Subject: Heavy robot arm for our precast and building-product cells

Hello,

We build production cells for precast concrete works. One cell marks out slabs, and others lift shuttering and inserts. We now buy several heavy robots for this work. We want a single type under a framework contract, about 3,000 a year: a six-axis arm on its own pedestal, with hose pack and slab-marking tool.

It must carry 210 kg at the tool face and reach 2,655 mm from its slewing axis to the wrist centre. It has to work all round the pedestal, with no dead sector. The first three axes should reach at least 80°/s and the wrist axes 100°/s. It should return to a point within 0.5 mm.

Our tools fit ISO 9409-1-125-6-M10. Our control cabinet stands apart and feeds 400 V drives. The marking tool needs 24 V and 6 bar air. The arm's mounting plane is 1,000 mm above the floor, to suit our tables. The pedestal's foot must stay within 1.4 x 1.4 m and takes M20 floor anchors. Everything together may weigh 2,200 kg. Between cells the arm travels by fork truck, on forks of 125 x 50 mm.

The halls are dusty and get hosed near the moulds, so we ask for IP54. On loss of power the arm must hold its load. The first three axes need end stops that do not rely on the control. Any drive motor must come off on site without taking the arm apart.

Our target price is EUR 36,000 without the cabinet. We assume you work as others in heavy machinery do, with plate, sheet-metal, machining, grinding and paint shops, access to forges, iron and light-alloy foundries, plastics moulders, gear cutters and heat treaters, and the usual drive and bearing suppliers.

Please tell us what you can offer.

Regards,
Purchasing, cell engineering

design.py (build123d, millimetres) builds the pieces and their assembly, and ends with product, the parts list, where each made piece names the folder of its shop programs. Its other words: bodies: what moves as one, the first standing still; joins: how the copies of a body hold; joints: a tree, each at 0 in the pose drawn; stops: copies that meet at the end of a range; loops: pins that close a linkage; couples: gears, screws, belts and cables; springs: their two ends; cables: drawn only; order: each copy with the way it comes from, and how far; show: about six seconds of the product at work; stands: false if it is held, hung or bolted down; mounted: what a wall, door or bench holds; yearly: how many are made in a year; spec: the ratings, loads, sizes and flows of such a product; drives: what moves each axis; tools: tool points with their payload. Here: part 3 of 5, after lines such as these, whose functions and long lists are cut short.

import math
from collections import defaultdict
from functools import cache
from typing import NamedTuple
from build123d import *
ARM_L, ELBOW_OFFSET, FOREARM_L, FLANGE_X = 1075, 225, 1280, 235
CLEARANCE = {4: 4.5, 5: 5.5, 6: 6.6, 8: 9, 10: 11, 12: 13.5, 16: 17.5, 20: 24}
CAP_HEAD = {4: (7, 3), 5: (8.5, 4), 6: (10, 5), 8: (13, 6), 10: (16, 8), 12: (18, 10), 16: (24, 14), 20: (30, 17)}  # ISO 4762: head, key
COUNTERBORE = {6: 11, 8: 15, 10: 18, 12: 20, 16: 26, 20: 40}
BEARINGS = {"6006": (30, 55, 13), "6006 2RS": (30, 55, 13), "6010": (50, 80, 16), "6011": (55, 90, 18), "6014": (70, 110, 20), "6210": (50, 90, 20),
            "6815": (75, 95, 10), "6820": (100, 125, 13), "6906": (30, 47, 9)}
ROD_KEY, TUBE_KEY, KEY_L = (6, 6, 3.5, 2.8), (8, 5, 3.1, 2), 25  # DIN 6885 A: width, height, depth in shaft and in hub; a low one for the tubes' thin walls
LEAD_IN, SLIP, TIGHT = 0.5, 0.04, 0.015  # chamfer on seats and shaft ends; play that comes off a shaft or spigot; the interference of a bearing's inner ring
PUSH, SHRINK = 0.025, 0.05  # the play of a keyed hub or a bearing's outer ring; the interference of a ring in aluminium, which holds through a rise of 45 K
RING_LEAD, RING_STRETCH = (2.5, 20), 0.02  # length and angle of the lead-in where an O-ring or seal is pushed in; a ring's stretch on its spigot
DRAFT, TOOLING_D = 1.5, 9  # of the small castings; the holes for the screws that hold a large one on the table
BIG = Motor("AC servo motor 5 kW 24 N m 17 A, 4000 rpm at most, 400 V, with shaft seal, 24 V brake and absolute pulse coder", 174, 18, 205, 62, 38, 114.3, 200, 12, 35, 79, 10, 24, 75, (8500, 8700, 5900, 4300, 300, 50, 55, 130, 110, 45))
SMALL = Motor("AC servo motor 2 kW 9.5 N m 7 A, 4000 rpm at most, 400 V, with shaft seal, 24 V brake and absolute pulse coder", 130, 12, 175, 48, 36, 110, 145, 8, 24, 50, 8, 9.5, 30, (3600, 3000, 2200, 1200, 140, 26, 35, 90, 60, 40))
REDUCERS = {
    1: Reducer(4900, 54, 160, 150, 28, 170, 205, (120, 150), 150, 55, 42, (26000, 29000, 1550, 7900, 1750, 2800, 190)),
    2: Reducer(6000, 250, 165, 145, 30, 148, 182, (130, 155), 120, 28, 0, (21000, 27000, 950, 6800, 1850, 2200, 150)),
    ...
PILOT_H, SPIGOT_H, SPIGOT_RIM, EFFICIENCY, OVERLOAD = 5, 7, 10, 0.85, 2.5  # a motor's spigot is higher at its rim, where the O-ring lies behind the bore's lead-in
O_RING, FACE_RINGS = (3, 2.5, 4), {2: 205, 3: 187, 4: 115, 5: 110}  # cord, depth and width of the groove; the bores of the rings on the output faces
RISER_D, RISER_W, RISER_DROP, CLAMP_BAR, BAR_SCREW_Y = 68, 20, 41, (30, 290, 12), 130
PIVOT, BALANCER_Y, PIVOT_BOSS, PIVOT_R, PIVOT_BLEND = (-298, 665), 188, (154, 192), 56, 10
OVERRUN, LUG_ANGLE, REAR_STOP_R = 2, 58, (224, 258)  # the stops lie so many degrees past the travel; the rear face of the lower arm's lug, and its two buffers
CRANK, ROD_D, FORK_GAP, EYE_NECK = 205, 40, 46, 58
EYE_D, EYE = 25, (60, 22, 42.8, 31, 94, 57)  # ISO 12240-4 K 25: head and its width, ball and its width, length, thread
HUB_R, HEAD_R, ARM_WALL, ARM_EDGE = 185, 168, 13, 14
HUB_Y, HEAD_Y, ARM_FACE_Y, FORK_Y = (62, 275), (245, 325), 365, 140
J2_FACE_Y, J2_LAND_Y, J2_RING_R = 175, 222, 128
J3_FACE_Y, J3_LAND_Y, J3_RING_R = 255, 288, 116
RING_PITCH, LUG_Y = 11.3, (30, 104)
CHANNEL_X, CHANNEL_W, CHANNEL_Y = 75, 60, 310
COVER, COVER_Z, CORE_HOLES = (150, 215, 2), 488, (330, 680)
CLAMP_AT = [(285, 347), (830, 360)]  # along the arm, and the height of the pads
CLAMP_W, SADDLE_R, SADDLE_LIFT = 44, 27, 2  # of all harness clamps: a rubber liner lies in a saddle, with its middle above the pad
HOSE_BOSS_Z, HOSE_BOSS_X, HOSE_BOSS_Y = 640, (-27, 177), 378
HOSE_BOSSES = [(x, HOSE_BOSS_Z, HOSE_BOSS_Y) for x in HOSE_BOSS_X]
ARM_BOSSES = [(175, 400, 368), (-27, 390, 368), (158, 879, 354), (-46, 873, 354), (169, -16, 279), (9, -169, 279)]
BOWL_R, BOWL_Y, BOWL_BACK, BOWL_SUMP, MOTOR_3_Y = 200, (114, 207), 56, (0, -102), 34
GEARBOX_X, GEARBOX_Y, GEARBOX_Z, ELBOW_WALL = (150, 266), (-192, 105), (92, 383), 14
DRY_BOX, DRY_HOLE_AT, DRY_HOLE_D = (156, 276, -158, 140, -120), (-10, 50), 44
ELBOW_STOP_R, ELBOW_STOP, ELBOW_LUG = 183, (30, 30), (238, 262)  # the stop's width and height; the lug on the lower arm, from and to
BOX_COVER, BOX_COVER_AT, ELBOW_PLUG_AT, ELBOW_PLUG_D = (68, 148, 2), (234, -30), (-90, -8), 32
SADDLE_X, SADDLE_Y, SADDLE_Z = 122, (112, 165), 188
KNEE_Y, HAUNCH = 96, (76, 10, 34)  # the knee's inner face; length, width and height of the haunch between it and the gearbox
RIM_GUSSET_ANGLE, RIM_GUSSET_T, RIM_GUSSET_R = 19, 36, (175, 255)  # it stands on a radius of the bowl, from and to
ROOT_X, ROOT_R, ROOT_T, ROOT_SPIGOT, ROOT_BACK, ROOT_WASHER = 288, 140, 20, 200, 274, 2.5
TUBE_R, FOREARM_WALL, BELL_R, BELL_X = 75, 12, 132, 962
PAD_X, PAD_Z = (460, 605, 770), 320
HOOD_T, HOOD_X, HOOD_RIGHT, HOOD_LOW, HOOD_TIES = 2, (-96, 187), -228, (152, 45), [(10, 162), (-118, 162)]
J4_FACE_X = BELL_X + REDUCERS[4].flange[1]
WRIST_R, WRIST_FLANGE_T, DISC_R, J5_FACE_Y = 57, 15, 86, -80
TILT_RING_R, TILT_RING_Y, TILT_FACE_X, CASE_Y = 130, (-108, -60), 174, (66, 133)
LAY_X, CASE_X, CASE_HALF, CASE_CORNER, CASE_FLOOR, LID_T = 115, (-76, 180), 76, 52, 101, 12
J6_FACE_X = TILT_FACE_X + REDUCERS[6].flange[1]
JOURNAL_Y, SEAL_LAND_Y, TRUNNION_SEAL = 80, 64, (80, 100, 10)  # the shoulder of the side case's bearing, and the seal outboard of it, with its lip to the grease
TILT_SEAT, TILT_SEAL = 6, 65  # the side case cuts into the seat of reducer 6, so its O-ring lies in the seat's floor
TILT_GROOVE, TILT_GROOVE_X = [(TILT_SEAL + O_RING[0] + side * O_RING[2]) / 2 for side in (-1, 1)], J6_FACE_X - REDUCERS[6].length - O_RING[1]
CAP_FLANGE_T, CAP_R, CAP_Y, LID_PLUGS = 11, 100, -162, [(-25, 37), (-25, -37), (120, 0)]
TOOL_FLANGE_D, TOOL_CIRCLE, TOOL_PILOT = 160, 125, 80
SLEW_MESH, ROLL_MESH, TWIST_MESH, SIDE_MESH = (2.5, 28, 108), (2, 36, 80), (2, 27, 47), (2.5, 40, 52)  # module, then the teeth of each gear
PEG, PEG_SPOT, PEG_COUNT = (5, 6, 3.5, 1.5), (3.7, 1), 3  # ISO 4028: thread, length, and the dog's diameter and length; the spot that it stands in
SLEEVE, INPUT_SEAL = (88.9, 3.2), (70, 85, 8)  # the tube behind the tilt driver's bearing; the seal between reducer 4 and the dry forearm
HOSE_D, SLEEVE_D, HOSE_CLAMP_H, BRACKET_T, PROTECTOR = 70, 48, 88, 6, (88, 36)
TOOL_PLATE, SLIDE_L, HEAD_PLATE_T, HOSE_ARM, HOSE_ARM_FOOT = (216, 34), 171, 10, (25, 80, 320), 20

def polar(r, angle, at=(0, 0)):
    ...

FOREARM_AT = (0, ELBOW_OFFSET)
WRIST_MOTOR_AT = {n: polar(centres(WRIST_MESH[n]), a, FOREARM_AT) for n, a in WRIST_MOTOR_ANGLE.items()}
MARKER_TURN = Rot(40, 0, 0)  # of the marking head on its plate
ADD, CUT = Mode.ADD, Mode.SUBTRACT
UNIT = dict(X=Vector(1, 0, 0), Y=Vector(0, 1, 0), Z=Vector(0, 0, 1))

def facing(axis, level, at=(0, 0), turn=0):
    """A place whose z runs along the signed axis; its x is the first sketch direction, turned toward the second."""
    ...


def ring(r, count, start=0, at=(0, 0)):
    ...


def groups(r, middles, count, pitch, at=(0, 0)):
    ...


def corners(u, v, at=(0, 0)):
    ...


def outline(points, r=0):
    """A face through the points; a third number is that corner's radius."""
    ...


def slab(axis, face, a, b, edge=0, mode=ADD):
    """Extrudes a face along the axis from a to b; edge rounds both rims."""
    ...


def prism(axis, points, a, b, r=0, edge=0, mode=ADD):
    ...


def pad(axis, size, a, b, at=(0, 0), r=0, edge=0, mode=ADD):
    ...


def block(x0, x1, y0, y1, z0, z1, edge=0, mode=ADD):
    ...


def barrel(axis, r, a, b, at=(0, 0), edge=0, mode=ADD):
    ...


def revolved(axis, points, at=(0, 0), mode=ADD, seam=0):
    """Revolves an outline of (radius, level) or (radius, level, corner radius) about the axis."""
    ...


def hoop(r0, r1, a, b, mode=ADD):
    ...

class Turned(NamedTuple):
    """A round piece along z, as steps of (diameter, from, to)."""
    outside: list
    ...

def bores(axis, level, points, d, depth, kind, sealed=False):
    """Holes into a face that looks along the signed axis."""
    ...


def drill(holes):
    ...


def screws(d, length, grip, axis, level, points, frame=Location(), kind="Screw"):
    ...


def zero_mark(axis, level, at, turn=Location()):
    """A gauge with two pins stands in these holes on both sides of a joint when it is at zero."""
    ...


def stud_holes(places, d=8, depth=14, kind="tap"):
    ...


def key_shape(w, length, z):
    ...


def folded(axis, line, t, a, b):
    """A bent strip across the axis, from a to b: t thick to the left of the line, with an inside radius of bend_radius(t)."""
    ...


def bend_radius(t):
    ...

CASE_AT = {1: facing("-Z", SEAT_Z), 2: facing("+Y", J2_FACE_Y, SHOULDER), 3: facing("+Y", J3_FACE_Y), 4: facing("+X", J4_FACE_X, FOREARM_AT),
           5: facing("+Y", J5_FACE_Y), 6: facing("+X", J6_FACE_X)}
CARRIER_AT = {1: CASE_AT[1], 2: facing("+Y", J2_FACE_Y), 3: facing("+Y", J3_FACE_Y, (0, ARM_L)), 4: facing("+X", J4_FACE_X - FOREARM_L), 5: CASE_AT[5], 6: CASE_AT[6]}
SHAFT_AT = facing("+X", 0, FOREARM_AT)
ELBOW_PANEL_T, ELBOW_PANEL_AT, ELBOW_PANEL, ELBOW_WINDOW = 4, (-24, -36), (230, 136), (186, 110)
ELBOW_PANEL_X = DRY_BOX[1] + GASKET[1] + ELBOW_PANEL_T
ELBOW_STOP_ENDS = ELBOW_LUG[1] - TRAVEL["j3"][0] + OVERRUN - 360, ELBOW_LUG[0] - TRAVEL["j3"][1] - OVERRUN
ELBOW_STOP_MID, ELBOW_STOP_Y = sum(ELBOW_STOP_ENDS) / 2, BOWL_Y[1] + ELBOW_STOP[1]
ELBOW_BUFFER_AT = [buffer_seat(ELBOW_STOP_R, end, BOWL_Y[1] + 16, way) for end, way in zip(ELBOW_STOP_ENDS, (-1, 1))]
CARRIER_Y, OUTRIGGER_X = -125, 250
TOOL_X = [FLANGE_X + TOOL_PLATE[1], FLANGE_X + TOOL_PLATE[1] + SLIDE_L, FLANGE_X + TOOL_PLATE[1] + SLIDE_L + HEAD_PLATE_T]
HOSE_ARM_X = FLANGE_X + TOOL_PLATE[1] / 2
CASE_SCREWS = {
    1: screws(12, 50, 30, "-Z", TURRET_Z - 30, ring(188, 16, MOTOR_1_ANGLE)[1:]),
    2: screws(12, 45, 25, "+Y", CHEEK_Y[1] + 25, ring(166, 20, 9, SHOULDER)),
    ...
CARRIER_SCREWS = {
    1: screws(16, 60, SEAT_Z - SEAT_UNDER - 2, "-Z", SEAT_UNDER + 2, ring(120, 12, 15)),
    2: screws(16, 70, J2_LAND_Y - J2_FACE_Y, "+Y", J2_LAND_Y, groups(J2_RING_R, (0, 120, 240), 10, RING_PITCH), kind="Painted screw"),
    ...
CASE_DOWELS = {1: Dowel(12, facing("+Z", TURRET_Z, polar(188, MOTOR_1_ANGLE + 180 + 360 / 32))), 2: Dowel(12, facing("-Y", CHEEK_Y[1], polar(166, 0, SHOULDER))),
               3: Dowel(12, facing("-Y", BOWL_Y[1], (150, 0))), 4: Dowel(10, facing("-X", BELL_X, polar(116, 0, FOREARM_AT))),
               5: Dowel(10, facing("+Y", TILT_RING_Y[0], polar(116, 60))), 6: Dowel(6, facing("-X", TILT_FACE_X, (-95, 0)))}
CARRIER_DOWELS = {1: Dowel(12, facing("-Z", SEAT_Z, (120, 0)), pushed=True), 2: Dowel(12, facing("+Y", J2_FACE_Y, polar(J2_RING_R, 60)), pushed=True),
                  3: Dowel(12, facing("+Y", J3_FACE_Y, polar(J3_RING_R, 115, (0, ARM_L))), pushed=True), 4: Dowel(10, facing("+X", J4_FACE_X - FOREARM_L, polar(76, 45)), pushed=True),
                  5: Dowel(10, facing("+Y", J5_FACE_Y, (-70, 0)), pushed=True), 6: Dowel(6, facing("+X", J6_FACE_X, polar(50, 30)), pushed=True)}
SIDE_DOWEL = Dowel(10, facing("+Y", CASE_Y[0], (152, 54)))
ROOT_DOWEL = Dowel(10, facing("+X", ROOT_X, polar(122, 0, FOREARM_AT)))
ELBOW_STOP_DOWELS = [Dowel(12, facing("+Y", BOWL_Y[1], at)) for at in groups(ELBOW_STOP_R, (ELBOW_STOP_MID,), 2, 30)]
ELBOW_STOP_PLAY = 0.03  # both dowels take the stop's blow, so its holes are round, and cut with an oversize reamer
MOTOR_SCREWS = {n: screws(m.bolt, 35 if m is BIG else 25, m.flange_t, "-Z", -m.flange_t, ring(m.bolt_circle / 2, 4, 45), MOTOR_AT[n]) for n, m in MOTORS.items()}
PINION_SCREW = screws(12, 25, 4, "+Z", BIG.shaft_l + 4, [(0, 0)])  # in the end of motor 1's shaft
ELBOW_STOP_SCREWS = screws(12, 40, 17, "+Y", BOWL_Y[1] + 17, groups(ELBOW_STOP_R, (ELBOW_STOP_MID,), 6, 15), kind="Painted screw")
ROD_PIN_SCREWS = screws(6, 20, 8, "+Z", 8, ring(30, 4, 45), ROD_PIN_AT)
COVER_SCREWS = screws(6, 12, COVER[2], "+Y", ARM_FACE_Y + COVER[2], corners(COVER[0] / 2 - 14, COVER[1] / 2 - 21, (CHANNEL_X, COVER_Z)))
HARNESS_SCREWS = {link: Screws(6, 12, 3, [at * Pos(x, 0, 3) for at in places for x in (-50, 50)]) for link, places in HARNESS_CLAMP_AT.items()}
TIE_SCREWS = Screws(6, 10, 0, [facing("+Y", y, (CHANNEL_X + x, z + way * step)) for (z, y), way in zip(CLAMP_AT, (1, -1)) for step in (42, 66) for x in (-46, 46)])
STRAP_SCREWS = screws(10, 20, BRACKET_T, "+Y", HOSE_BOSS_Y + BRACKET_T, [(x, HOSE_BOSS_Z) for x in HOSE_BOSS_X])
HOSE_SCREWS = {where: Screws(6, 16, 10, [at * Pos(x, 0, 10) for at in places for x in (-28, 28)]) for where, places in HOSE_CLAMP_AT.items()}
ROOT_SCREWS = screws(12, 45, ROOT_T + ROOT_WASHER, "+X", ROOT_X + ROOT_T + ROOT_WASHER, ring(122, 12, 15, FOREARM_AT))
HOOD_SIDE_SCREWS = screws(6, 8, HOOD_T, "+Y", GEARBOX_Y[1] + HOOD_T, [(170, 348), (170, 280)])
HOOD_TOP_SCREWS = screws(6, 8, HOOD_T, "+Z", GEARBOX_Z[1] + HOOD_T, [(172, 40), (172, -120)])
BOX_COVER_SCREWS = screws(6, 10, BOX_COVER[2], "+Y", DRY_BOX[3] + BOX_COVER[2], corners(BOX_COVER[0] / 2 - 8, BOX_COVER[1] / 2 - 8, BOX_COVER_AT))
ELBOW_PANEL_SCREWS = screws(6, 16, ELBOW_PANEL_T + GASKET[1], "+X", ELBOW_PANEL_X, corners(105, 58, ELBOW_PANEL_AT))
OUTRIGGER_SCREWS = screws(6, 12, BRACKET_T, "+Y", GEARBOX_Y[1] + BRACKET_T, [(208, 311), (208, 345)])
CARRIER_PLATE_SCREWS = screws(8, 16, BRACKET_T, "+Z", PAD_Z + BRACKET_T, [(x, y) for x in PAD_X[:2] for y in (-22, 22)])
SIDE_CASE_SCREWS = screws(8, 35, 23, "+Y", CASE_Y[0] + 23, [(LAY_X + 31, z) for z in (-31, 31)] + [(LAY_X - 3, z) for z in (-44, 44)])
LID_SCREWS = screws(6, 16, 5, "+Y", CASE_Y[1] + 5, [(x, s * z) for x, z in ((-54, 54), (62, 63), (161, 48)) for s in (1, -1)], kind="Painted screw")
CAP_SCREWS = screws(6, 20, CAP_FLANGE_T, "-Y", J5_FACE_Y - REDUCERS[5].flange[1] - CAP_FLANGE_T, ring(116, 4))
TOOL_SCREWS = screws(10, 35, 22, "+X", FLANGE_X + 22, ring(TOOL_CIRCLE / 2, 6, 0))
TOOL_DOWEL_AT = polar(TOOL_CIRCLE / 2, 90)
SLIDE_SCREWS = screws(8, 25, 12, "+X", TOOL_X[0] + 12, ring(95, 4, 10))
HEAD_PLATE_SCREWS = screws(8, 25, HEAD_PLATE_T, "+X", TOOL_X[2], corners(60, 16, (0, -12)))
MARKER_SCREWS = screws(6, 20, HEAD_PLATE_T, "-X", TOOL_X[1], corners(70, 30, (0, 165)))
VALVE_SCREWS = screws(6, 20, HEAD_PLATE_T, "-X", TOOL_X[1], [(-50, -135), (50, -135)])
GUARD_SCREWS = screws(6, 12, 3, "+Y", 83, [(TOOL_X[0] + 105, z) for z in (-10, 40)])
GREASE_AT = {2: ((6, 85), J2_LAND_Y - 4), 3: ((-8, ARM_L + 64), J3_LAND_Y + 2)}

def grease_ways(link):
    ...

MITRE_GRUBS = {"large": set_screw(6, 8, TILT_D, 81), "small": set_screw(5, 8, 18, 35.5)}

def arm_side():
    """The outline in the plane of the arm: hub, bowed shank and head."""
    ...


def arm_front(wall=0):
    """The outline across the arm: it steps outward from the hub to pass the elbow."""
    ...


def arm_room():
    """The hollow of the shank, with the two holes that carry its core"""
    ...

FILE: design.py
@cache
def arm_casting():
    elbow = (0, ARM_L)
    with BuildPart() as part:
        slab("Y", arm_side(), 0, 400)
        slab("X", arm_front(), -300, 300, mode=Mode.INTERSECT)
        fillet([e for e in part.edges() if abs((e @ 1 - e @ 0).normalized().Y) < 0.99], ARM_EDGE)
        revolved("Y", [(0, HEAD_Y[0]), (205, HEAD_Y[0]), (228, HEAD_Y[0] - 12, 15), (232, 150), (0, 150)], elbow, mode=CUT, seam=90)
        # the fork for the balancer's rod, and the lug that meets the buffers
        prism("Y", [(-130, -105), (-CRANK - 46, -32, 40), (-CRANK - 46, 32, 40), (-130, 105)], FORK_Y, HUB_Y[1] - 16)
        barrel("Y", 44, HUB_Y[1] - 40, HUB_Y[1] + 4, (-CRANK, 0))
        prism("Y", [(-CRANK - 80, -130), (-150, -130), (-162, 0, 100), (-150, 130), (-CRANK - 80, 130)], BALANCER_Y - FORK_GAP / 2, BALANCER_Y + FORK_GAP / 2, mode=CUT)
        prism("Y", [(157, 112), (207, 138), (255, 190), (205, 245), polar(289, LUG_ANGLE), polar(193, LUG_ANGLE)], *LUG_Y, r=6, edge=4)
        prism("Y", [polar(r, a, elbow) for r, a in ((172, ELBOW_LUG[0]), (200, ELBOW_LUG[0]), (200, ELBOW_LUG[1]), (172, ELBOW_LUG[1]))], BOWL_Y[1] + 4, HEAD_Y[0] + 6, r=3)  # the stop of axis 3
        # bosses, and the pads of the harness clamps
        for x, z, y in ARM_BOSSES + HOSE_BOSSES:
            barrel("Y", 14, y - 34, y, (x, z), edge=2)
        for (z, y), way in zip(CLAMP_AT, (1, -1)):
            pad("Y", (128, 104), y - 34, y, (CHANNEL_X, z + way * 28), r=10)
            pad("Y", (128, 104), y, y + 30, (CHANNEL_X, z + way * 28), r=10, mode=CUT)
        prism("X", [(CHANNEL_Y, 190), (CHANNEL_Y, 700, 200), (350, 920), (400, 920), (400, 190)], CHANNEL_X - CHANNEL_W / 2, CHANNEL_X + CHANNEL_W / 2, mode=CUT)
        for z, y in CLAMP_AT:
            pad("Y", (CHANNEL_W + 4, CLAMP_W), CHANNEL_Y - 2, y, (CHANNEL_X, z))
            barrel("Z", SADDLE_R, z - CLAMP_W / 2 - 1, z + CLAMP_W / 2 + 1, (CHANNEL_X, y + SADDLE_LIFT), mode=CUT)
        # the dishes of the two bolt rings, and the cup that takes the shoulder reducer
        for at, land, r, rim in (((0, 0), J2_LAND_Y, J2_RING_R, 154), (elbow, J3_LAND_Y, J3_RING_R, 142)):
            floor = land - (17 if land == J2_LAND_Y else 10)
            revolved("Y", [(0, floor), (r - 24, floor, 6), (r - 15, land), (r + 14, land), (r + 16, land - 2), (rim - 4, land - 2, 3), (rim + 2, 380), (0, 380)], at, mode=CUT, seam=270)
        for at, y in GREASE_AT.values():
            barrel("Y", 15, y - 22, y, at, edge=3)
        revolved("Y", [(0, J2_FACE_Y), (146, J2_FACE_Y), (148, J2_FACE_Y + 3), (152, J2_FACE_Y + 3), (153, 25), (0, 25)], mode=CUT, seam=270)
        revolved("Y", [(0, J3_FACE_Y), (130, J3_FACE_Y), (132, J3_FACE_Y + 3), (136, J3_FACE_Y + 3), (137, HEAD_Y[0] - 1), (0, HEAD_Y[0] - 1)], elbow, mode=CUT, seam=270)
        add(arm_room(), mode=CUT)
    return part.part


# The holes of the bosses run right through, for the screws that hold the arm on the table
ARM_TOOLING = [h for x, z, y in ARM_BOSSES + HOSE_BOSSES for h in bores("+Y", y, [(x, z)], 8.5, y - HUB_Y[0], "clear")]
ARM_HOLES = ARM_TOOLING + (
    bores("-Y", J2_FACE_Y, [(0, 0)], REDUCERS[2].pilot, PILOT_H + 1, "seat")
    + bores("-Y", J3_FACE_Y, [(0, ARM_L)], REDUCERS[3].pilot, PILOT_H + 1, "seat") + bores("+Y", HUB_Y[1] + 4, [(-CRANK, 0)], EYE_D, HUB_Y[1] + 4 - FORK_Y, "seat")
    + CARRIER_SCREWS[2].clear() + CARRIER_SCREWS[3].clear() + [h for at, y in GREASE_AT.values() for h in bores("+Y", y, [at], 10, y - (J2_FACE_Y if y < J3_FACE_Y else J3_FACE_Y) + 3, "tap")]
    + CARRIER_DOWELS[2].slot(CARRIER_AT[2]) + CARRIER_DOWELS[3].slot(CARRIER_AT[3]) + zero_mark("+X", HUB_R, (90, 0)) + zero_mark("-X", -HEAD_R, (275, ARM_L))
    + [h for x, z, y in ARM_BOSSES for h in bores("+Y", y, [(x, z)], 10, 14, "tap")]
    + [h for s in (ROD_PIN_SCREWS, COVER_SCREWS, HARNESS_SCREWS["arm"], TIE_SCREWS, STRAP_SCREWS) for h in s.tapped()])


def make_lower_arm():
    with BuildPart() as part:
        add(arm_casting())
        drill(ARM_HOLES)
    return part.part


def make_cable_cover():
    with BuildPart() as part:
        pad("Y", COVER[:2], ARM_FACE_Y, ARM_FACE_Y + COVER[2], (CHANNEL_X, COVER_Z), r=6)
        drill(COVER_SCREWS.clear())
    return part.part


CLAMP_H = SADDLE_LIFT + SADDLE_R - 1  # it squeezes the liner


def make_harness_clamp():
    with BuildPart() as part:
        folded("Y", [(-60, 0), (-SADDLE_R, 0), (-SADDLE_R, CLAMP_H), (SADDLE_R, CLAMP_H), (SADDLE_R, 0), (60, 0)], 3, -CLAMP_W / 2, CLAMP_W / 2)
        drill(screws(6, 12, 3, "+Z", 3, [(-50, 0), (50, 0)]).clear())
    return part.part


STRAP_THREADS = HOSE_SCREWS["arm"].tapped(depth=BRACKET_T + 3)


def make_hose_strap():
    with BuildPart() as part:
        pad("Y", (240, 80), HOSE_BOSS_Y, HOSE_BOSS_Y + BRACKET_T, (CHANNEL_X, 626), r=4)
        drill(STRAP_SCREWS.clear() + STRAP_THREADS)
    return part.part


# ---------------------------------------------------------------- elbow housing
def gearbox_outline(inset=0):
    (y0, y1), (z0, z1) = GEARBOX_Y, GEARBOX_Z
    return [(y0 + inset, z0 + inset, 24), (y1 - inset, z0 + inset, 14), (y1 - inset, z1 - inset, 14), (y0 + inset, z1 - inset, 30)]


ELBOW_TOOLING = bores("+Y", BOWL_Y[1], [polar(165, a) for a in (80, 180, 280)], TOOLING_D, 100, "clear")


@cache
def elbow_casting():
    x0, x1, y0, y1, z0 = DRY_BOX
    with BuildPart() as part:
        revolved("Y", [(0, BOWL_Y[1]), (BOWL_R, BOWL_Y[1]), (BOWL_R, 180), (190, 165, 20), (186, BOWL_Y[0], 25), (132, BOWL_Y[0] - 4, 12), (112, BOWL_BACK), (0, BOWL_BACK)], seam=20)
        pad("Y", (184, 184), MOTOR_3_Y, 62, r=18)
        prism("X", gearbox_outline(), *GEARBOX_X)
        revolved("X", [(0, 236), (104, 236), (ROOT_R, 252, 6), (ROOT_R, ROOT_X), (0, ROOT_X)], FOREARM_AT, seam=270)
        prism("X", [(y0, z0, 25), (y1, z0, 25), (y1, GEARBOX_Z[0] + 14, 12), (y0, GEARBOX_Z[0] + 14)], x0, x1)
        prism("Y", [(0, z0 + 6), (x0 + 8, z0 + 6), (x0 + 10, 125), (0, 100)], 66, 118, edge=6)
        block(SADDLE_X - 64, 236, *SADDLE_Y, 70, SADDLE_Z, edge=4)
        # a knee and a rib carry the gearbox over to the bowl, and a wedge down to the cable box
        prism("Y", [(90, 60), (x1 - 6, 60), (x1 - 6, SADDLE_Z - 4, 20), (SADDLE_X, SADDLE_Z - 4), (90, 150)], KNEE_Y, SADDLE_Y[0] + 8)
        prism("X", [(98, 46), (y1 - 2, 46), (SADDLE_Y[1] - 3, 74), (SADDLE_Y[1] - 3, SADDLE_Z), (GEARBOX_Y[1] - 1, 286), (98, 286)], 222, 262, edge=3)
        prism("X", [(y0 + 4, 0), (y0 + 4, GEARBOX_Z[0] + 12), (GEARBOX_Y[0] + 4, GEARBOX_Z[0] + 12)], x0 + 4, GEARBOX_X[1] - 4)
        prism("Y", [(180, 92), (214, 92), (214, 162), (164, 162), (164, 124)], SADDLE_Y[0] + 24, SADDLE_Y[1] + 1, r=12, mode=CUT)
        barrel("Y", SADDLE_R, KNEE_Y - 2, SADDLE_Y[1] + 2, (SADDLE_X, SADDLE_Z + SADDLE_LIFT), mode=CUT)
        # a haunch leads the gearbox's wall into the knee, and a gusset leads the saddle into the bowl's rim, inside the lower arm's sweep
        wall, (length, width, height), (back, toe), crest = GEARBOX_Y[1], HAUNCH, RIM_GUSSET_R, BOWL_Y[1] - 5
        prism("X", [(KNEE_Y, SADDLE_Z - 8), (wall + width, SADDLE_Z - 8), (wall + width, SADDLE_Z), (wall, SADDLE_Z + height), (KNEE_Y, SADDLE_Z + height)], GEARBOX_X[0], GEARBOX_X[0] + length)
        with Locations(Rot(0, -RIM_GUSSET_ANGLE, 0)):
            prism("Z", [(back, y1 - 10), (back, crest), (BOWL_R, crest, 10), (toe, crest - (toe - BOWL_R)), (toe, y1 - 10)], -RIM_GUSSET_T / 2, RIM_GUSSET_T / 2, edge=6)
        prism("Y", [polar(r, a) for r, a in ((180, 246), (224, 254), (224, 267), (180, 275))], 172, BOWL_Y[1] - 3, r=5, edge=3)  # lug on the rim
        # rooms for the reducer, the wrist gears and the cables
        revolved("Y", [(0, BOWL_Y[1] + 1), (130, BOWL_Y[1] + 1), (130, 194), (138, 190), (138, 171, 3), (168, 168, 10), (168, 130, 10), (138, 121), (112, 121), (96, 77, 10), (68, BOWL_BACK, 10), (50, BOWL_BACK), (50, MOTOR_3_Y - 1),
                       (0, MOTOR_3_Y - 1)], mode=CUT, seam=20)
        barrel("Y", 9, BOWL_BACK + 16, 124, BOWL_SUMP, mode=CUT)
        for hole in ELBOW_TOOLING:
            barrel("Y", 12, BOWL_Y[0] + 5, 176, (hole.at.X, hole.at.Z))
        prism("X", gearbox_outline(ELBOW_WALL - 1), GEARBOX_X[0] + 16, 252, edge=3, mode=CUT)
        for at in WRIST_MOTOR_AT.values():  # bosses, so that no thread opens into the grease
            for spot in ring(SMALL.bolt_circle / 2, 4, 45, at):
                barrel("X", 8, GEARBOX_X[0] + 10, GEARBOX_X[0] + 21, spot)
        barrel("X", 96, 250, ROOT_X + 1, FOREARM_AT, mode=CUT)
        block(x0 + ELBOW_WALL, x1 - ELBOW_WALL, y0 + ELBOW_WALL, 108, z0 + ELBOW_WALL, GEARBOX_Z[0] - 4, edge=10, mode=CUT)
        block(208, x1 - ELBOW_WALL - 2, 60, y1 - ELBOW_WALL, z0 + ELBOW_WALL + 2, 58, edge=8, mode=CUT)
        pad("X", ELBOW_WINDOW, x1 - 30, x1 + 1, ELBOW_PANEL_AT, r=16, mode=CUT)
        pad("Y", (BOX_COVER[0] - 36, BOX_COVER[1] - 36), y1 - 20, y1 + 1, BOX_COVER_AT, r=14, mode=CUT)
        barrel("X", DRY_HOLE_D / 2, x0 - 1, x0 + 30, DRY_HOLE_AT, mode=CUT)
    return part.part


MOTOR_3_SEAT = bores("-Y", MOTOR_3_Y, [(0, 0)], BIG.spigot, BOWL_BACK - MOTOR_3_Y, "seat", sealed=True)  # through, so that it is cut together with the reducer's
ELBOW_HOLES = ELBOW_TOOLING + grease_ways("elbow") + MOTOR_3_SEAT + (
    bores("+Y", BOWL_Y[1], [(0, 0)], 2 * REDUCERS[3].body_r, 17, "seat", sealed=True) + bores("+X", ROOT_X, [FOREARM_AT], ROOT_SPIGOT, ROOT_X - ROOT_BACK + 2, "seat")
    + bores("-X", GEARBOX_X[0], WRIST_MOTOR_AT.values(), SMALL.spigot, 19, "seat", sealed=True) + bores("+Y", BOWL_Y[1], groups(179, (178.5,), 14, 15), 10, 14, "tap")
    + CASE_DOWELS[3].slot(CASE_AT[3]) + [h for dowel in (ROOT_DOWEL, *ELBOW_STOP_DOWELS) for h in dowel.tight()] + zero_mark("-X", -BOWL_R, (194, 0))
    + [h for s in (CASE_SCREWS[3], ELBOW_STOP_SCREWS, BOX_COVER_SCREWS, ROOT_SCREWS, HOOD_SIDE_SCREWS, HOOD_TOP_SCREWS, ELBOW_PANEL_SCREWS, OUTRIGGER_SCREWS, HARNESS_SCREWS["elbow"], *(MOTOR_SCREWS[n] for n in (3, 4, 5, 6))) for h in s.tapped()])


def make_elbow_housing():
    with BuildPart() as part:
        add(elbow_casting())
        drill(ELBOW_HOLES)
    return part.part


ELBOW_STOP_HOLES = ELBOW_STOP_SCREWS.clear(sunk=ELBOW_STOP[1] - ELBOW_STOP_SCREWS.grip) + stud_holes(ELBOW_BUFFER_AT) + [h for dowel in ELBOW_STOP_DOWELS for h in dowel.loose(play=ELBOW_STOP_PLAY)]


def make_elbow_stop():
    """An arc on the housing's rim, with a buffer at each end for the lower arm's lug. It holds the drive's peak, 68 kN"""
    with BuildPart() as part:
        with BuildSketch(Plane.XZ.offset(-ELBOW_STOP_Y)):
            Circle(ELBOW_STOP_R + ELBOW_STOP[0] / 2)
            Circle(ELBOW_STOP_R - ELBOW_STOP[0] / 2, mode=CUT)
            for at, end, way in zip(ELBOW_BUFFER_AT, ELBOW_STOP_ENDS, (-1, 1)):
                with Locations(Pos(at.position.X, at.position.Z) * Rot(0, 0, end + 90 * way)):
                    Rectangle(2 * BOWL_R, 4 * BOWL_R, align=(Align.MIN, Align.CENTER), mode=CUT)
        extrude(amount=ELBOW_STOP[1])
        drill(ELBOW_STOP_HOLES)
    return part.part


def make_box_cover():
    with BuildPart() as part:
        pad("Y", BOX_COVER[:2], DRY_BOX[3], DRY_BOX[3] + BOX_COVER[2], BOX_COVER_AT, r=6)
        drill(BOX_COVER_SCREWS.clear())
    return part.part


def make_motor_hood():
    (rear, front), left, top, bend = HOOD_X, GEARBOX_Y[1], GEARBOX_Z[1], bend_radius(HOOD_T) + HOOD_T
    with BuildPart() as part:
        folded("X", [(HOOD_RIGHT, HOOD_LOW[1]), (HOOD_RIGHT, top), (left, top), (left, HOOD_LOW[0])], HOOD_T, rear + bend + 3, front)
        folded("Y", [(rear + HOOD_T, HOOD_LOW[0]), (rear + HOOD_T, top), (rear + 30, top)], HOOD_T, HOOD_RIGHT + bend + 1, left - bend - 1)
        for y, low in ((HOOD_RIGHT - HOOD_T, HOOD_LOW[1]), (left, HOOD_LOW[0])):  # the sides run on to close the corners
            block(rear, rear + 30, y, y + HOOD_T, low, top - bend - 3)
        prism("Y", [(front + 1, 226), (104, 226), (76, HOOD_LOW[0] - 1), (front + 1, HOOD_LOW[0] - 1)], left - 1, left + HOOD_T + 1, mode=CUT)  # the harness goes in here
        drill(HOOD_SIDE_SCREWS.clear() + HOOD_TOP_SCREWS.clear() + bores("-X", rear, HOOD_TIES, 5, HOOD_T, "clear"))
    return part.part


ELBOW_SOCKET_AT, ELBOW_UNION_AT = [(13, -10), (13, -62)], [(-62, -62), (-96, -62)]
ELBOW_SOCKET_SCREWS = screws(4, 8, 4, "+X", ELBOW_PANEL_X + 4, [p for at in ELBOW_SOCKET_AT for p in corners(35, 16, at)])  # Han 6 B: 70 x 32
ELBOW_PANEL_THREADS = ELBOW_SOCKET_SCREWS.tapped(depth=ELBOW_PANEL_T + 2)


def make_elbow_plate():
    with BuildPart() as part:
        x = ELBOW_PANEL_X - ELBOW_PANEL_T, ELBOW_PANEL_X
        pad("X", ELBOW_PANEL, *x, ELBOW_PANEL_AT, r=8)
        for at in ELBOW_SOCKET_AT:
            pad("X", (52, 35), *x, at, r=3, mode=CUT)
        barrel("X", ELBOW_PLUG_D / 2, *x, ELBOW_PLUG_AT, mode=CUT)
        drill(ELBOW_PANEL_SCREWS.clear() + bores("+X", x[1], ELBOW_UNION_AT, 13, ELBOW_PANEL_T, "clear") + ELBOW_PANEL_THREADS)
    return part.part


OUTRIGGER_THREADS = HOSE_SCREWS["outrigger"].tapped(depth=BRACKET_T + 3)


def make_hose_outrigger():
    with BuildPart() as part:
        folded("Z", [(194, GEARBOX_Y[1]), (OUTRIGGER_X, GEARBOX_Y[1]), (OUTRIGGER_X, 244)], BRACKET_T, 297, 359)
        drill(OUTRIGGER_SCREWS.clear() + OUTRIGGER_THREADS)
    return part.part


# ---------------------------------------------------------------- forearm
@cache
def forearm_casting():
    inner, back = TUBE_R - FOREARM_WALL, ROOT_BACK
    with BuildPart() as part:
        revolved("X", [(0, back), (ROOT_SPIGOT / 2 - SLIP, back), (ROOT_SPIGOT / 2 - SLIP, ROOT_X), (ROOT_R, ROOT_X), (ROOT_R, ROOT_X + ROOT_T, 3), (106, ROOT_X + ROOT_T, 6), (81, 354, 60), (80, 385, 3), (TUBE_R, 390, 3),
                       (TUBE_R, 848, 3), (79, 854, 3), (79, 884, 28), (BELL_R, 916, 26), (BELL_R, BELL_X), (0, BELL_X)], FOREARM_AT, seam=270)
        for x in PAD_X:
            pad("Z", (30, 76), ELBOW_OFFSET + 50, PAD_Z, (x, 0), r=12)
        revolved("X", [(0, back - 1), (50, back - 1), (50, 316), (74, 324, 4), (inner + 3, 370, 40), (inner, 400), (inner, 888, 30), (95, 918, 12), (95, BELL_X + 1), (0, BELL_X + 1)], FOREARM_AT, mode=CUT, seam=270)
    return part.part


FOREARM_HOLES = (bores("-X", ROOT_BACK, [FOREARM_AT], BEARINGS["6014"][1] - SHRINK, BEARINGS["6014"][2], "seat") + bores("+X", BELL_X, [FOREARM_AT], 2 * REDUCERS[4].body_r, 13, "seat", sealed=True)
                 + ROOT_SCREWS.clear(start=ROOT_WASHER) + CASE_SCREWS[4].tapped() + bores("+Z", PAD_Z, [(x, y) for x in PAD_X for y in (-22, 22)], 8, 12, "tap")
                 + ROOT_DOWEL.slot(SHAFT_AT) + CASE_DOWELS[4].slot(CASE_AT[4]) + zero_mark("+Z", ELBOW_OFFSET + BELL_R, (BELL_X - 10, 0)))


def make_forearm():
    with BuildPart() as part:
        add(forearm_casting())
        drill(FOREARM_HOLES)
    return part.part


CARRIER_THREADS = HOSE_SCREWS["carrier"].tapped(depth=BRACKET_T + 3)
CARRIER_TIES = bores("+Y", CARRIER_Y, [(360, 135), (380, 82), (389, 165)], 9, BRACKET_T, "clear")


def make_hose_carrier():
    with BuildPart() as part:
        folded("X", [(CARRIER_Y, 40), (CARRIER_Y, PAD_Z), (40, PAD_Z)], BRACKET_T, 345, 640)
        prism("Y", [(385, 39), (515, 116), (641, 122), (641, 39)], CARRIER_Y - 10, CARRIER_Y + 1, mode=CUT)
        block(344, 436, CARRIER_Y - 10, 41, 270, PAD_Z + 10, mode=CUT)
        drill(CARRIER_PLATE_SCREWS.clear() + CARRIER_THREADS + CARRIER_TIES)
    return part.part


# ---------------------------------------------------------------- wrist
WRIST_FACE, JOURNAL_R, JOURNAL_LEAD = J4_FACE_X - FOREARM_L, (BEARINGS["6815"][0] + TIGHT) / 2, 1
SEAL_R, SEAL_LEAD = TRUNNION_SEAL[0] / 2, 2  # the land that the seal's lip runs on, and the length of its lead-in


@cache
def wrist_casting():
    with BuildPart() as part:
        revolved("X", [(0, WRIST_FACE), (REDUCERS[4].head_r, WRIST_FACE), (REDUCERS[4].head_r, WRIST_FACE + WRIST_FLANGE_T), (66, WRIST_FACE + WRIST_FLANGE_T), (61, WRIST_FACE + 22, 5), (61, -170, 100), (WRIST_R - 1, -120, 100), (WRIST_R - 1, 0), (0, 0)], seam=180)
        revolved("Y", [(0, J5_FACE_Y), (DISC_R, J5_FACE_Y), (DISC_R, TILT_RING_Y[1]), (WRIST_R + 3, TILT_RING_Y[1]), (WRIST_R, TILT_RING_Y[1] + 4), (WRIST_R, 50, 22), (SEAL_R, SEAL_LAND_Y), (SEAL_R, JOURNAL_Y - SEAL_LEAD),
                       (SEAL_R - SEAL_LEAD * math.tan(math.radians(RING_LEAD[1])), JOURNAL_Y), (JOURNAL_R, JOURNAL_Y), (JOURNAL_R, CASE_FLOOR - JOURNAL_LEAD), (JOURNAL_R - JOURNAL_LEAD, CASE_FLOOR), (0, CASE_FLOOR)])
        revolved("X", [(0, WRIST_FACE - 1), (46.5, WRIST_FACE - 1), (46.5, -86), (42, -72), (42, 0), (0, 0)], mode=CUT, seam=180)  # its cone leads the bearing in
        revolved("Y", [(0, J5_FACE_Y - 1), (41.5, J5_FACE_Y - 1), (41.5, -50), (46, -47), (46, 30, 8), (24, 36), (24, CASE_FLOOR + 1), (0, CASE_FLOOR + 1)], mode=CUT)
    return part.part


WRIST_DEEP = bores("-X", -83, [(0, 0)], 90 + SLIP, 29, "sunk") + bores("-X", -54, [(0, 0)], 87, 22, "sunk")
WRIST_HOLES = WRIST_DEEP + (
    bores("-X", WRIST_FACE, [(0, 0)], REDUCERS[4].pilot, PILOT_H + 1, "seat") + bores("-Y", J5_FACE_Y, [(0, 0)], REDUCERS[5].pilot, PILOT_H + 1, "seat")
    + bores("-Y", J5_FACE_Y + PILOT_H + 1, [(0, 0)], 90 + PUSH, 20, "seat") + bores("-Y", -54, [(0, 0)], 87, 7, "sunk")
    + bores("-Y", 32, [(0, 0)], 55 + PUSH, 22, "seat") + bores("+Y", CASE_FLOOR, [(0, 0)], 55 + PUSH, 13, "seat") + CARRIER_SCREWS[4].clear() + CARRIER_SCREWS[5].clear()
    + CARRIER_DOWELS[4].slot(CARRIER_AT[4]) + CARRIER_DOWELS[5].slot(CARRIER_AT[5]) + zero_mark("+Z", REDUCERS[4].head_r, (WRIST_FACE + WRIST_FLANGE_T / 2, 0)) + zero_mark("+Z", WRIST_R, (0, -40)))


DRIVER_SHIM = (70, 89.7, 1)  # DIN 988, between the thrust sleeve and its bearing; it is chosen to leave them 0.10 to 0.15 of room
SLEEVE_Z = 74.1 + DRIVER_SHIM[2], -WRIST_FACE - PILOT_H  # from the wrist's centre
SLEEVE_HOLES = bores("+Y", SLEEVE[0] / 2, [(0, MITRE_GRUBS["large"].places[0].position.Z)], 7, 2 * SLEEVE[1], "clear")  # for the set screw


def make_thrust_sleeve():
    """Takes the mitre gears' thrust from the bearing to the reducer, so that the wrist slides on and off"""
    with BuildPart() as part:
        hoop(SLEEVE[0] / 2 - SLEEVE[1], SLEEVE[0] / 2, *SLEEVE_Z)
        drill(SLEEVE_HOLES)
    return part.part


def make_wrist_body():
    with BuildPart() as part:
        add(wrist_casting())
        drill(WRIST_HOLES)
    return part.part

@cache
def tilt_casting():
    with BuildPart() as part:
        revolved("Y", [(0, TILT_RING_Y[0]), (TILT_RING_R, TILT_RING_Y[0]), (TILT_RING_R, TILT_RING_Y[1] - 12, 8), (104, TILT_RING_Y[1], 8), (0, TILT_RING_Y[1])])
        prism("Y", [(50, -116), (150, -74), (165, -60), (165, 60), (150, 74), (50, 116)], TILT_RING_Y[0] + 4, TILT_RING_Y[1] - 6, edge=5)
        revolved("X", [(0, 140), (90, 140, 6), (117, 161, 4), (117, TILT_FACE_X), (0, TILT_FACE_X)], seam=180)
        barrel("Y", 35, -36, 50, (LAY_X, 0), edge=5)
        barrel("X", 33, LAY_X, 145)
        prism("Y", [(LAY_X - 37, 20, 20), (LAY_X - 37, -20, 20), (LAY_X - 12, -56, 8), (150, -62), (150, 62), (LAY_X - 12, 56, 8)], 42, CASE_Y[0])
        revolved("X", [(42, 152, 5), (76, 152, 5), (76, TILT_FACE_X + 1), (42, TILT_FACE_X + 1)], mode=CUT)  # cored out but for the side case's screws
        block(150, TILT_FACE_X, 30, CASE_Y[0], -72, 72)
        block(60, TILT_FACE_X + 1, CASE_Y[0], 120, -120, 120, mode=CUT)
        barrel("Y", 89, TILT_RING_Y[0] - 1, TILT_RING_Y[1] + 1, mode=CUT)
        barrel("Y", 23, -24, CASE_Y[0] + 1, (LAY_X, 0), mode=CUT)  # cored for the mitre gears
        barrel("X", 22, LAY_X, TILT_FACE_X + 1, mode=CUT)
    return part.part


TILT_HOLES = (bores("-Y", TILT_RING_Y[0], [(0, 0)], 2 * REDUCERS[5].body_r, 12, "seat", sealed=True) + bores("+X", TILT_FACE_X, [(0, 0)], 2 * REDUCERS[6].body_r, TILT_SEAT, "seat")
              + bores("+X", TILT_FACE_X - TILT_SEAT, [(0, 0)], 55 + PUSH, 12, "seat") + bores("+X", TILT_FACE_X - 18, [(0, 0)], 53.5, 36, "sunk")
              + bores("+Y", CASE_Y[0], [(LAY_X, 0)], 55 + PUSH, 25, "seat") + bores("+Y", CASE_Y[0] - 25, [(LAY_X, 0)], 54, 69, "sunk")
              + CASE_SCREWS[5].tapped() + CASE_SCREWS[6].tapped() + SIDE_CASE_SCREWS.tapped() + CASE_DOWELS[5].slot(CASE_AT[5]) + CASE_DOWELS[6].slot(CASE_AT[6]) + SIDE_DOWEL.tight()
              + zero_mark("+Z", TILT_RING_R, (0, -90)) + zero_mark("+Z", 117, (TILT_FACE_X - 6, 0)))


def make_tilt_housing():
    with BuildPart() as part:
        add(tilt_casting())
        drill(TILT_HOLES)
        revolved("X", [(TILT_GROOVE[0], TILT_GROOVE_X), (TILT_GROOVE[1], TILT_GROOVE_X), (TILT_GROOVE[1], TILT_FACE_X), (TILT_GROOVE[0], TILT_FACE_X)], mode=CUT)
    return part.part


CASE_OUTLINE = corners((CASE_X[1] - CASE_X[0]) / 2, CASE_HALF, (sum(CASE_X) / 2, 0))
SIDE_ROOMS = {x: SIDE_MESH[0] * (teeth + 2) + 4 for x, teeth in ((0, SIDE_MESH[2]), (LAY_X, SIDE_MESH[1]))}  # milled, since the gears run 2 mm from their walls


@cache
def side_casting():
    """Bolted to the tilt housing so that the wrist body can go in"""
    with BuildPart() as part:
        prism("Y", CASE_OUTLINE, *CASE_Y, r=CASE_CORNER)
        revolved("X", [(0, 167), (84, 167), (84, TILT_FACE_X - 1.5), (110, TILT_FACE_X - 1.5), (110, 200), (0, 200)], mode=CUT, seam=180)
        for (x, room), hole in zip(SIDE_ROOMS.items(), (43, 23.5)):
            barrel("Y", room / 2 - 3, CASE_FLOOR, CASE_Y[1] + 1, (x, 0), mode=CUT)
            barrel("Y", hole, CASE_Y[0] - 1, CASE_FLOOR + 1, (x, 0), mode=CUT)
    return part.part


# The sleeve and a dowel locate the case. The bearing's seat runs through, so that it is cut together with theirs and the seal's
JOURNAL_SEAT = bores("+Y", CASE_FLOOR, [(0, 0)], BEARINGS["6815"][1] + PUSH, CASE_FLOOR - CASE_Y[0] - TRUNNION_SEAL[2], "seat")
SIDE_HOLES = ([h for x, room in SIDE_ROOMS.items() for h in bores("+Y", CASE_Y[1], [(x, 0)], room, CASE_Y[1] - CASE_FLOOR, "sunk")]
              + JOURNAL_SEAT + bores("-Y", CASE_Y[0], [(0, 0)], *TRUNNION_SEAL[1:], "seat", sealed=True) + SIDE_DOWEL.loose() + bores("+Y", CASE_FLOOR, [(LAY_X, 0)], 55 + PUSH, 13, "seat")
              + bores("-Y", CASE_Y[0], [(LAY_X, 0)], 55, 8, "seat") + SIDE_CASE_SCREWS.clear(sunk=CASE_FLOOR - CASE_Y[0] - SIDE_CASE_SCREWS.grip) + LID_SCREWS.tapped())
LOCATING_SLEEVE = Turned([(55 - PUSH, 54, CASE_Y[0] + 7.8)], [(48, 54, CASE_Y[0] + 7.8)])
LID_Y, LID_EDGE = CASE_Y[1] + LID_T, 4
LID_HOLES = LID_SCREWS.clear(sunk=LID_T - LID_SCREWS.grip) + bores("+Y", LID_Y, LID_PLUGS, 12, LID_T + 4, "tap")


def make_side_case():
    with BuildPart() as part:
        add(side_casting())
        drill(SIDE_HOLES)
    return part.part


@cache
def lid_casting():
    with BuildPart() as part:
        extrude(Plane.XZ.offset(-CASE_Y[1]) * outline(CASE_OUTLINE, CASE_CORNER), LID_T, UNIT["Y"], taper=DRAFT)
        fillet(part.faces().sort_by(Axis.Y)[-1].edges(), LID_EDGE)
    return part.part


def make_side_lid():
    with BuildPart() as part:
        add(lid_casting())
        drill(LID_HOLES)
    return part.part


CAP_FACE = J5_FACE_Y - REDUCERS[5].flange[1]
CAP_BOSS_Y = CAP_Y - 6  # for its grease plug
CAP_HOLES = (bores("+Y", CAP_FACE, [(at.position.X, at.position.Z) for at in CASE_SCREWS[5].places], COUNTERBORE[8], CAP_FLANGE_T, "clear")  # the reducer's screws bear on its steel flange
             + CAP_SCREWS.clear() + bores("-Y", CAP_BOSS_Y, [(0, 0)], 12, 16, "tap"))


@cache
def cap_casting():
    rim, room = REDUCERS[5].flange_r, REDUCERS[5].body_r + 1.5
    with BuildPart() as part:
        revolved("Y", [(room + 1.5, CAP_FACE), (rim, CAP_FACE), (rim - 0.3, CAP_FACE - CAP_FLANGE_T, 2), (CAP_R + 2, CAP_FACE - CAP_FLANGE_T, 3), (CAP_R, CAP_Y, 8), (16, CAP_Y, 2), (13, CAP_BOSS_Y, 2),
                       (0, CAP_BOSS_Y), (0, CAP_Y + 6), (room, CAP_Y + 6, 2)])
    return part.part


def make_wrist_cap():
    with BuildPart() as part:
        add(cap_casting())
        drill(CAP_HOLES)
    return part.part


# The tool's face is that of ISO 9409-1-125-6-M10: spigot 160 h8, centre bore 80 H7, six M10 and a dowel hole on a circle of 125
TOOL_FLANGE = Turned([(TOOL_FLANGE_D, J6_FACE_X, FLANGE_X)], [(REDUCERS[6].pilot, J6_FACE_X, FLANGE_X - 8), (TOOL_PILOT, FLANGE_X - 8, FLANGE_X)])
FLANGE_AXIS = facing("+X", 0)
TOOL_FLANGE_HOLES = (CARRIER_SCREWS[6].clear(FLANGE_AXIS, sunk=FLANGE_X - J6_FACE_X - CARRIER_SCREWS[6].grip) + TOOL_SCREWS.tapped(FLANGE_AXIS, FLANGE_X - J6_FACE_X + 3)
                     + bores("+Z", FLANGE_X, [TOOL_DOWEL_AT], 10, FLANGE_X - J6_FACE_X, "seat") + CARRIER_DOWELS[6].slot(CARRIER_AT[6], FLANGE_AXIS)
                     + zero_mark("+Z", TOOL_FLANGE_D / 2, ((J6_FACE_X + FLANGE_X) / 2, 0), FLANGE_AXIS.inverse()))

# ---------------------------------------------------------------- marking tool
TOOL_PLATE_SHAPE = Turned([(TOOL_PILOT - SLIP, FLANGE_X - 5, FLANGE_X), (TOOL_PLATE[0], FLANGE_X, TOOL_X[0])])
TOOL_PLATE_HOLES = (TOOL_SCREWS.clear(FLANGE_AXIS, sunk=TOOL_PLATE[1] - TOOL_SCREWS.grip) + SLIDE_SCREWS.tapped(MARKER_TURN.inverse() * FLANGE_AXIS)
                    + bores("-Z", FLANGE_X, [TOOL_DOWEL_AT], 10, TOOL_PLATE[1], "seat") + bores("+Y", TOOL_PLATE[0] / 2, [(0, HOSE_ARM_X)], HOSE_ARM_FOOT, TOOL_PLATE[0] / 2 - HOSE_ARM[1] + 2, "seat"))
HOSE_ARM_SHAPE = Turned([(HOSE_ARM_FOOT + 0.05, HOSE_ARM[1], TOOL_PLATE[0] / 2), (HOSE_ARM[0], TOOL_PLATE[0] / 2, HOSE_ARM[2])])


HEAD_PLATE_HOLES = HEAD_PLATE_SCREWS.clear() + MARKER_SCREWS.clear() + VALVE_SCREWS.clear()


def make_head_plate():
    with BuildPart() as part:
        pad("X", (170, 375), *TOOL_X[1:], (0, 27.5), r=6)
        drill(HEAD_PLATE_HOLES)
    return part.part


def make_tool_guard():
    with BuildPart() as part:
        prism("Y", [(TOOL_X[0] + 22, -50), (TOOL_X[0] + 22, 130), (TOOL_X[0] + 76, 130), (TOOL_X[1] - 4, 205), (TOOL_X[1] - 4, -50)], 80, 83, r=4)
        drill(GUARD_SCREWS.clear())
    return part.part


# ---------------------------------------------------------------- bought: fasteners, bearings and seals
def hexagon(flats, a, b, mode=ADD):
    prism("Z", ring(flats / math.sqrt(3), 6), a, b, mode=mode)


def make_screw(d, length):
    head, key = CAP_HEAD[d]
    with BuildPart() as part:
        revolved("Z", [(0, -length), (d / 2, -length), (d / 2, 0), (head / 2, 0), (head / 2, 0.9 * d), (head / 2 - 0.1 * d, d), (0, d)])
        hexagon(key, 0.45 * d, d, CUT)
    return part.part


def make_set_screw(d, length):
    with BuildPart() as part:
        revolved("Z", [(0, -length), (d / 2 - 0.6, -length), (d / 2, 0.6 - length), (d / 2, 0), (0, 0)])
        hexagon(d / 2, -0.39 * length, 0, CUT)
    return part.part


def make_peg_screw():
    d, length, dog, dog_l = PEG
    with BuildPart() as part:
        revolved("Z", [(0, -length), (dog / 2, -length), (dog / 2, dog_l - length), (d / 2 - 0.4, dog_l - length), (d / 2, dog_l - length + 0.4), (d / 2, 0), (0, 0)])
        hexagon(d / 2, -2, 0, CUT)
    return part.part


def make_nut(d, flats, height):
    with BuildPart() as part:
        hexagon(flats, 0, height)
        barrel("Z", d / 2, 0, height, mode=CUT)
    return part.part


def make_lathe_shape(*points):
    with BuildPart() as part:
        revolved("Z", points)
    return part.part


def make_ring(bore, outside, a, b):
    return make_lathe_shape((bore / 2, a), (outside / 2, a), (outside / 2, b), (bore / 2, b))


def make_key(w, h):
    with BuildPart() as part:
        slab("X", key_shape(w, KEY_L, 0), 0, h)
    return part.part


def make_dowel(d, length, play=0):
    r, end = (d - play) / 2, d / 10
    return make_lathe_shape((0, 0), (r - end, 0), (r, end), (r, length - end), (r - end, length), (0, length))


def make_buffer(d, height, stud, length):
    return make_lathe_shape((0, -length), (stud / 2, -length), (stud / 2, 0), (d / 2, 0), (d / 2, height, 4), (0, height))


def make_bearing(size, part):
    """The balls and their cage are one band, which runs in the grooves of both rings."""
    bore, outside, w = BEARINGS[size]
    inner, outer, groove = bore / 2 + 0.15 * (outside - bore), outside / 2 - 0.15 * (outside - bore), 0.04 * (outside - bore)
    if part == "cage":
        return make_lathe_shape(*[(r, z, groove) for r, z in corners((outer - inner) / 2 + groove - 0.05, 0.3 * w - 0.05, ((inner + outer) / 2, w / 2))])
    back, race, floor = (bore / 2, inner, inner - groove) if part == "inner ring" else (outside / 2, outer, outer + groove)
    return make_lathe_shape((back, 0), (race, 0), (race, 0.2 * w), (floor, 0.2 * w), (floor, 0.8 * w), (race, 0.8 * w), (race, w), (back, w))


def make_lip_seal(shaft, outside, w):
    r0, r1 = shaft / 2, outside / 2 + 0.1
    return make_lathe_shape((r0 + 0.5, w), (r1, w), (r1, 0), (r1 - 2, 0), (r1 - 2, w - 2), (r0 + 3.5, w - 2), (r0 + 3.5, 1), (r0 + 1, 1), (r0 - 0.3, 2.5), (r0 + 1.5, w - 3))


def make_wiper(rod, outside, case, height):
    r0, r1 = rod / 2, outside / 2 + 0.05
    return make_lathe_shape((r0 + 1.5, 0), (r1, 0), (r1, case), (r0 + 2.5, case), (r0 + 1, height), (r0 - 0.3, height), (r0 + 1.5, case - 1))


def make_o_ring(bore, cord):
    with BuildPart() as part:
        Torus((bore + cord) / 2, cord / 2)
    return part.part


def o_ring_groove(spigot, z):
    hoop(spigot / 2 - O_RING[1], spigot / 2 + 0.3, z - O_RING[2] / 2, z + O_RING[2] / 2, CUT)


def face_groove(bore, at=(0, 0)):
    """For an O-ring in a face on z = 0."""
    revolved("Z", corners(O_RING[2] / 2, O_RING[1] / 2, ((bore + O_RING[0]) / 2, -O_RING[1] / 2)), at, CUT)


def make_earth_lug():
    with BuildPart() as part:
        barrel("Z", 6, 0, 1)
        block(4, 12, -3.5, 3.5, 0, 1)
        block(10, 22, -3.5, 3.5, 0, 7)
        barrel("Z", 3.2, 0, 1, mode=CUT)
    return part.part


def make_riser_clamp():
    """Hangs by its stud, which points to -z."""
    drop = RISER_DROP
    with BuildPart() as part:
        revolved("X", corners(3, RISER_W / 2, (RISER_D / 2 + 3, 0)), (0, drop), seam=90)
        revolved("Z", [(0, -10), (4, -10), (4, 0), (7, 0), (7, drop - RISER_D / 2 - 2), (0, drop - RISER_D / 2 - 2)])
        for side in (1, -1):
            block(-8, 8, *sorted((side * (RISER_D / 2 + 3), side * (RISER_D / 2 + 20))), drop - 5, drop + 5)
    return part.part


def make_fitting(thread, length, flats, *nose):
    """A nipple, union or socket: thread below the face, then a hexagon and a turned nose of (radius, height)."""
    with BuildPart() as part:
        revolved("Z", [(0, -length), (thread / 2, -length), (thread / 2, nose[0][1]), *nose, (0, nose[-1][1])])
        hexagon(flats, 0, nose[0][1])
    return part.part


def make_open_fitting(bore, floor, *sizes):
    """A gland, union or socket, bored from its nose down to the floor."""
    with BuildPart() as part:
        add(make_fitting(*sizes))
        barrel("Z", bore / 2, floor, sizes[-1][1], mode=CUT)
    return part.part


def make_clamp_liner():
    """Slit underneath, with two lips that lie against the clamp's edges; its bore is a little under the sleeve's size."""
    with BuildPart() as part:
        barrel("Y", SADDLE_R, -CLAMP_W / 2, CLAMP_W / 2)
        for side in (1, -1):
            block(-12, 12, *sorted((side * CLAMP_W / 2, side * (CLAMP_W / 2 + 3))), 15, SADDLE_R + 2)
        barrel("Y", SLEEVE_D / 2 - 0.5, -CLAMP_W, CLAMP_W, mode=CUT)
        block(-0.5, 0.5, -CLAMP_W, CLAMP_W, -SADDLE_R, 0, mode=CUT)
    return part.part


def make_cable_seal(d, wall, web, squeeze, holes):
    """A rubber plug with a tapered nose and a flange on z = 0, and a tight hole of (x, y, diameter) for each cable in its web."""
    with BuildPart() as part:
        revolved("Z", [(0, -wall), (d / 2 - 0.5, -wall), (d / 2 + squeeze, 2 * squeeze + 1 - wall), (d / 2 + squeeze, 0), (d / 2 + 3, 0), (d / 2 + 3, 3), (0, 3)])
        if web < wall:
            barrel("Z", d / 2 - 4, -wall, 3 - web, mode=CUT)
        for x, y, size in holes():
            barrel("Z", size / 2, -wall, 3, (x, y), mode=CUT)
    return part.part


def make_rod_eye():
    head, width, ball, _, length, thread = EYE
    with BuildPart() as part:
        barrel("Z", head / 2, -width / 2, width / 2, edge=2)
        revolved("X", [(0, -ball / 2 - 2), (9, -ball / 2 - 2), (12, thread - length), (12, -length), (0, -length)])
        Sphere(ball / 2 + 0.05, mode=CUT)
    return part.part


def make_rod_ball():
    ball, width = EYE[2:4]
    with BuildPart() as part:
        Sphere(ball / 2)
        Box(2 * ball, 2 * ball, width, mode=Mode.INTERSECT)
        Cylinder(EYE_D / 2, ball, mode=CUT)
    return part.part


def make_flanged_bush(bore, outside, length, flange, thickness):
    return make_lathe_shape((bore / 2, -length), (outside / 2, -length), (outside / 2, 0), (flange / 2, 0), (flange / 2, thickness), (bore / 2, thickness))


# ---------------------------------------------------------------- bought: servo motors; the shaft points along z from the flange's face
def motor_levels(m):
    """Front bearing, magnets, brake and rear bearing, each from and to."""
    return (-m.flange_t - 2, -2), (-0.62 * m.length, -m.flange_t - 14), (22 - m.length, -0.62 * m.length - 12), (4 - m.length, 18 - m.length)


def plug_places(m):
    """Where the power plug and the coder plug stand, with z outward."""
    side = 0 if m is BIG else 20
    return [facing("+X", m.square / 2, (side, 32 - m.length), 90), facing("+X", m.square / 2, (-side, -m.length - m.cap_l / 2), 90)]


def make_motor_housing(m):
    half, cut, seat = m.square / 2, m.square - math.sqrt(2) * (m.bolt_circle - CAP_HEAD[m.bolt][0] - 4) / 2, m.shaft + 2
    front, magnets, brake, rear = motor_levels(m)
    body = [p for a, b in ((1, 1), (-1, 1), (-1, -1), (1, -1)) for p in [(a * half, b * (half - cut)), (a * (half - cut), b * half)][::a * b]]
    with BuildPart() as part:
        pad("Z", (m.square, m.square), -m.flange_t, 0, r=10)
        prism("Z", body, -m.length, -m.flange_t, r=6)
        barrel("Z", (m.spigot - SLIP) / 2, 0, SPIGOT_RIM)
        barrel("Z", m.spigot / 2 - 10, SPIGOT_H, SPIGOT_RIM, mode=CUT)
        o_ring_groove(m.spigot, SPIGOT_RIM / 2)
        revolved("Z", [(0, SPIGOT_H), (m.shaft / 2 + 0.5, SPIGOT_H), (m.shaft / 2 + 0.5, front[1]), (seat, front[1]), (seat, front[0]), (half - 14, front[0]), (half - 14, rear[1]),
                       (seat, rear[1]), (seat, rear[0]), (m.shaft / 2 + 0.5, rear[0]), (m.shaft / 2 + 0.5, -m.length), (0, -m.length)], mode=CUT)
        drill(bores("-Z", -m.flange_t, ring(m.bolt_circle / 2, 4, 45), CLEARANCE[m.bolt], m.flange_t, "clear"))
    return part.part


def make_motor_rotor(m):
    magnets, end = motor_levels(m)[1], -m.length - 12
    with BuildPart() as part:
        r, pack = (m.shaft - PUSH) / 2, 0.25 * m.square
        revolved("Z", [(0, m.shaft_l), (r - LEAD_IN, m.shaft_l), (r, m.shaft_l - LEAD_IN), (r, magnets[1]), (pack, magnets[1]), (pack, magnets[0]), (r, magnets[0]),
                       (r, end + 2), (m.cap_r - 16, end + 2), (m.cap_r - 16, end), (0, end)], seam=180)
        slab("X", key_shape(m.key_w, m.shaft_l - 20, m.shaft_l / 2 + 4), 0, m.shaft / 2 + 3)
        drill(PINION_SCREW.nuts() if m is BIG else [])
    return part.part


def make_motor_stator(m):
    magnets = motor_levels(m)[1]
    return make_ring(m.square / 2 + 2, m.square - 28, magnets[0] - 8, magnets[1] + 8)


def make_motor_brake(m):
    return make_ring(m.shaft + 0.4, m.square - 28, *motor_levels(m)[2])


def make_motor_bearing(m):
    return make_ring(m.shaft + 0.06, 2 * m.shaft + 3.9, 0.1, 13.9)


def make_preload_ring(m):
    return make_ring(m.shaft + 0.06, 2 * m.shaft + 3.9, -2.2, -0.1)


def make_coder_board(m):
    with BuildPart() as part:
        z = -m.length - 16
        barrel("Z", m.cap_r - 3, z - 1.6, z)
        for at, size in (((0, 0), (18, 18)), ((26, 0), (8, 20)), ((-22, 12), (10, 10))):
            pad("Z", size, z - 5, z - 1.6, at)
    return part.part


def make_coder_cap(m):
    top, end, socket = -m.length, -m.length - m.cap_l, plug_places(m)[1].position
    with BuildPart() as part:
        barrel("Z", m.cap_r, end, top, edge=2)
        block(0, m.square / 2, socket.Y - 15, socket.Y + 15, end + 3, top - 3, edge=2)
        barrel("Z", m.cap_r - 3, end + 3, top, mode=CUT)
    return part.part
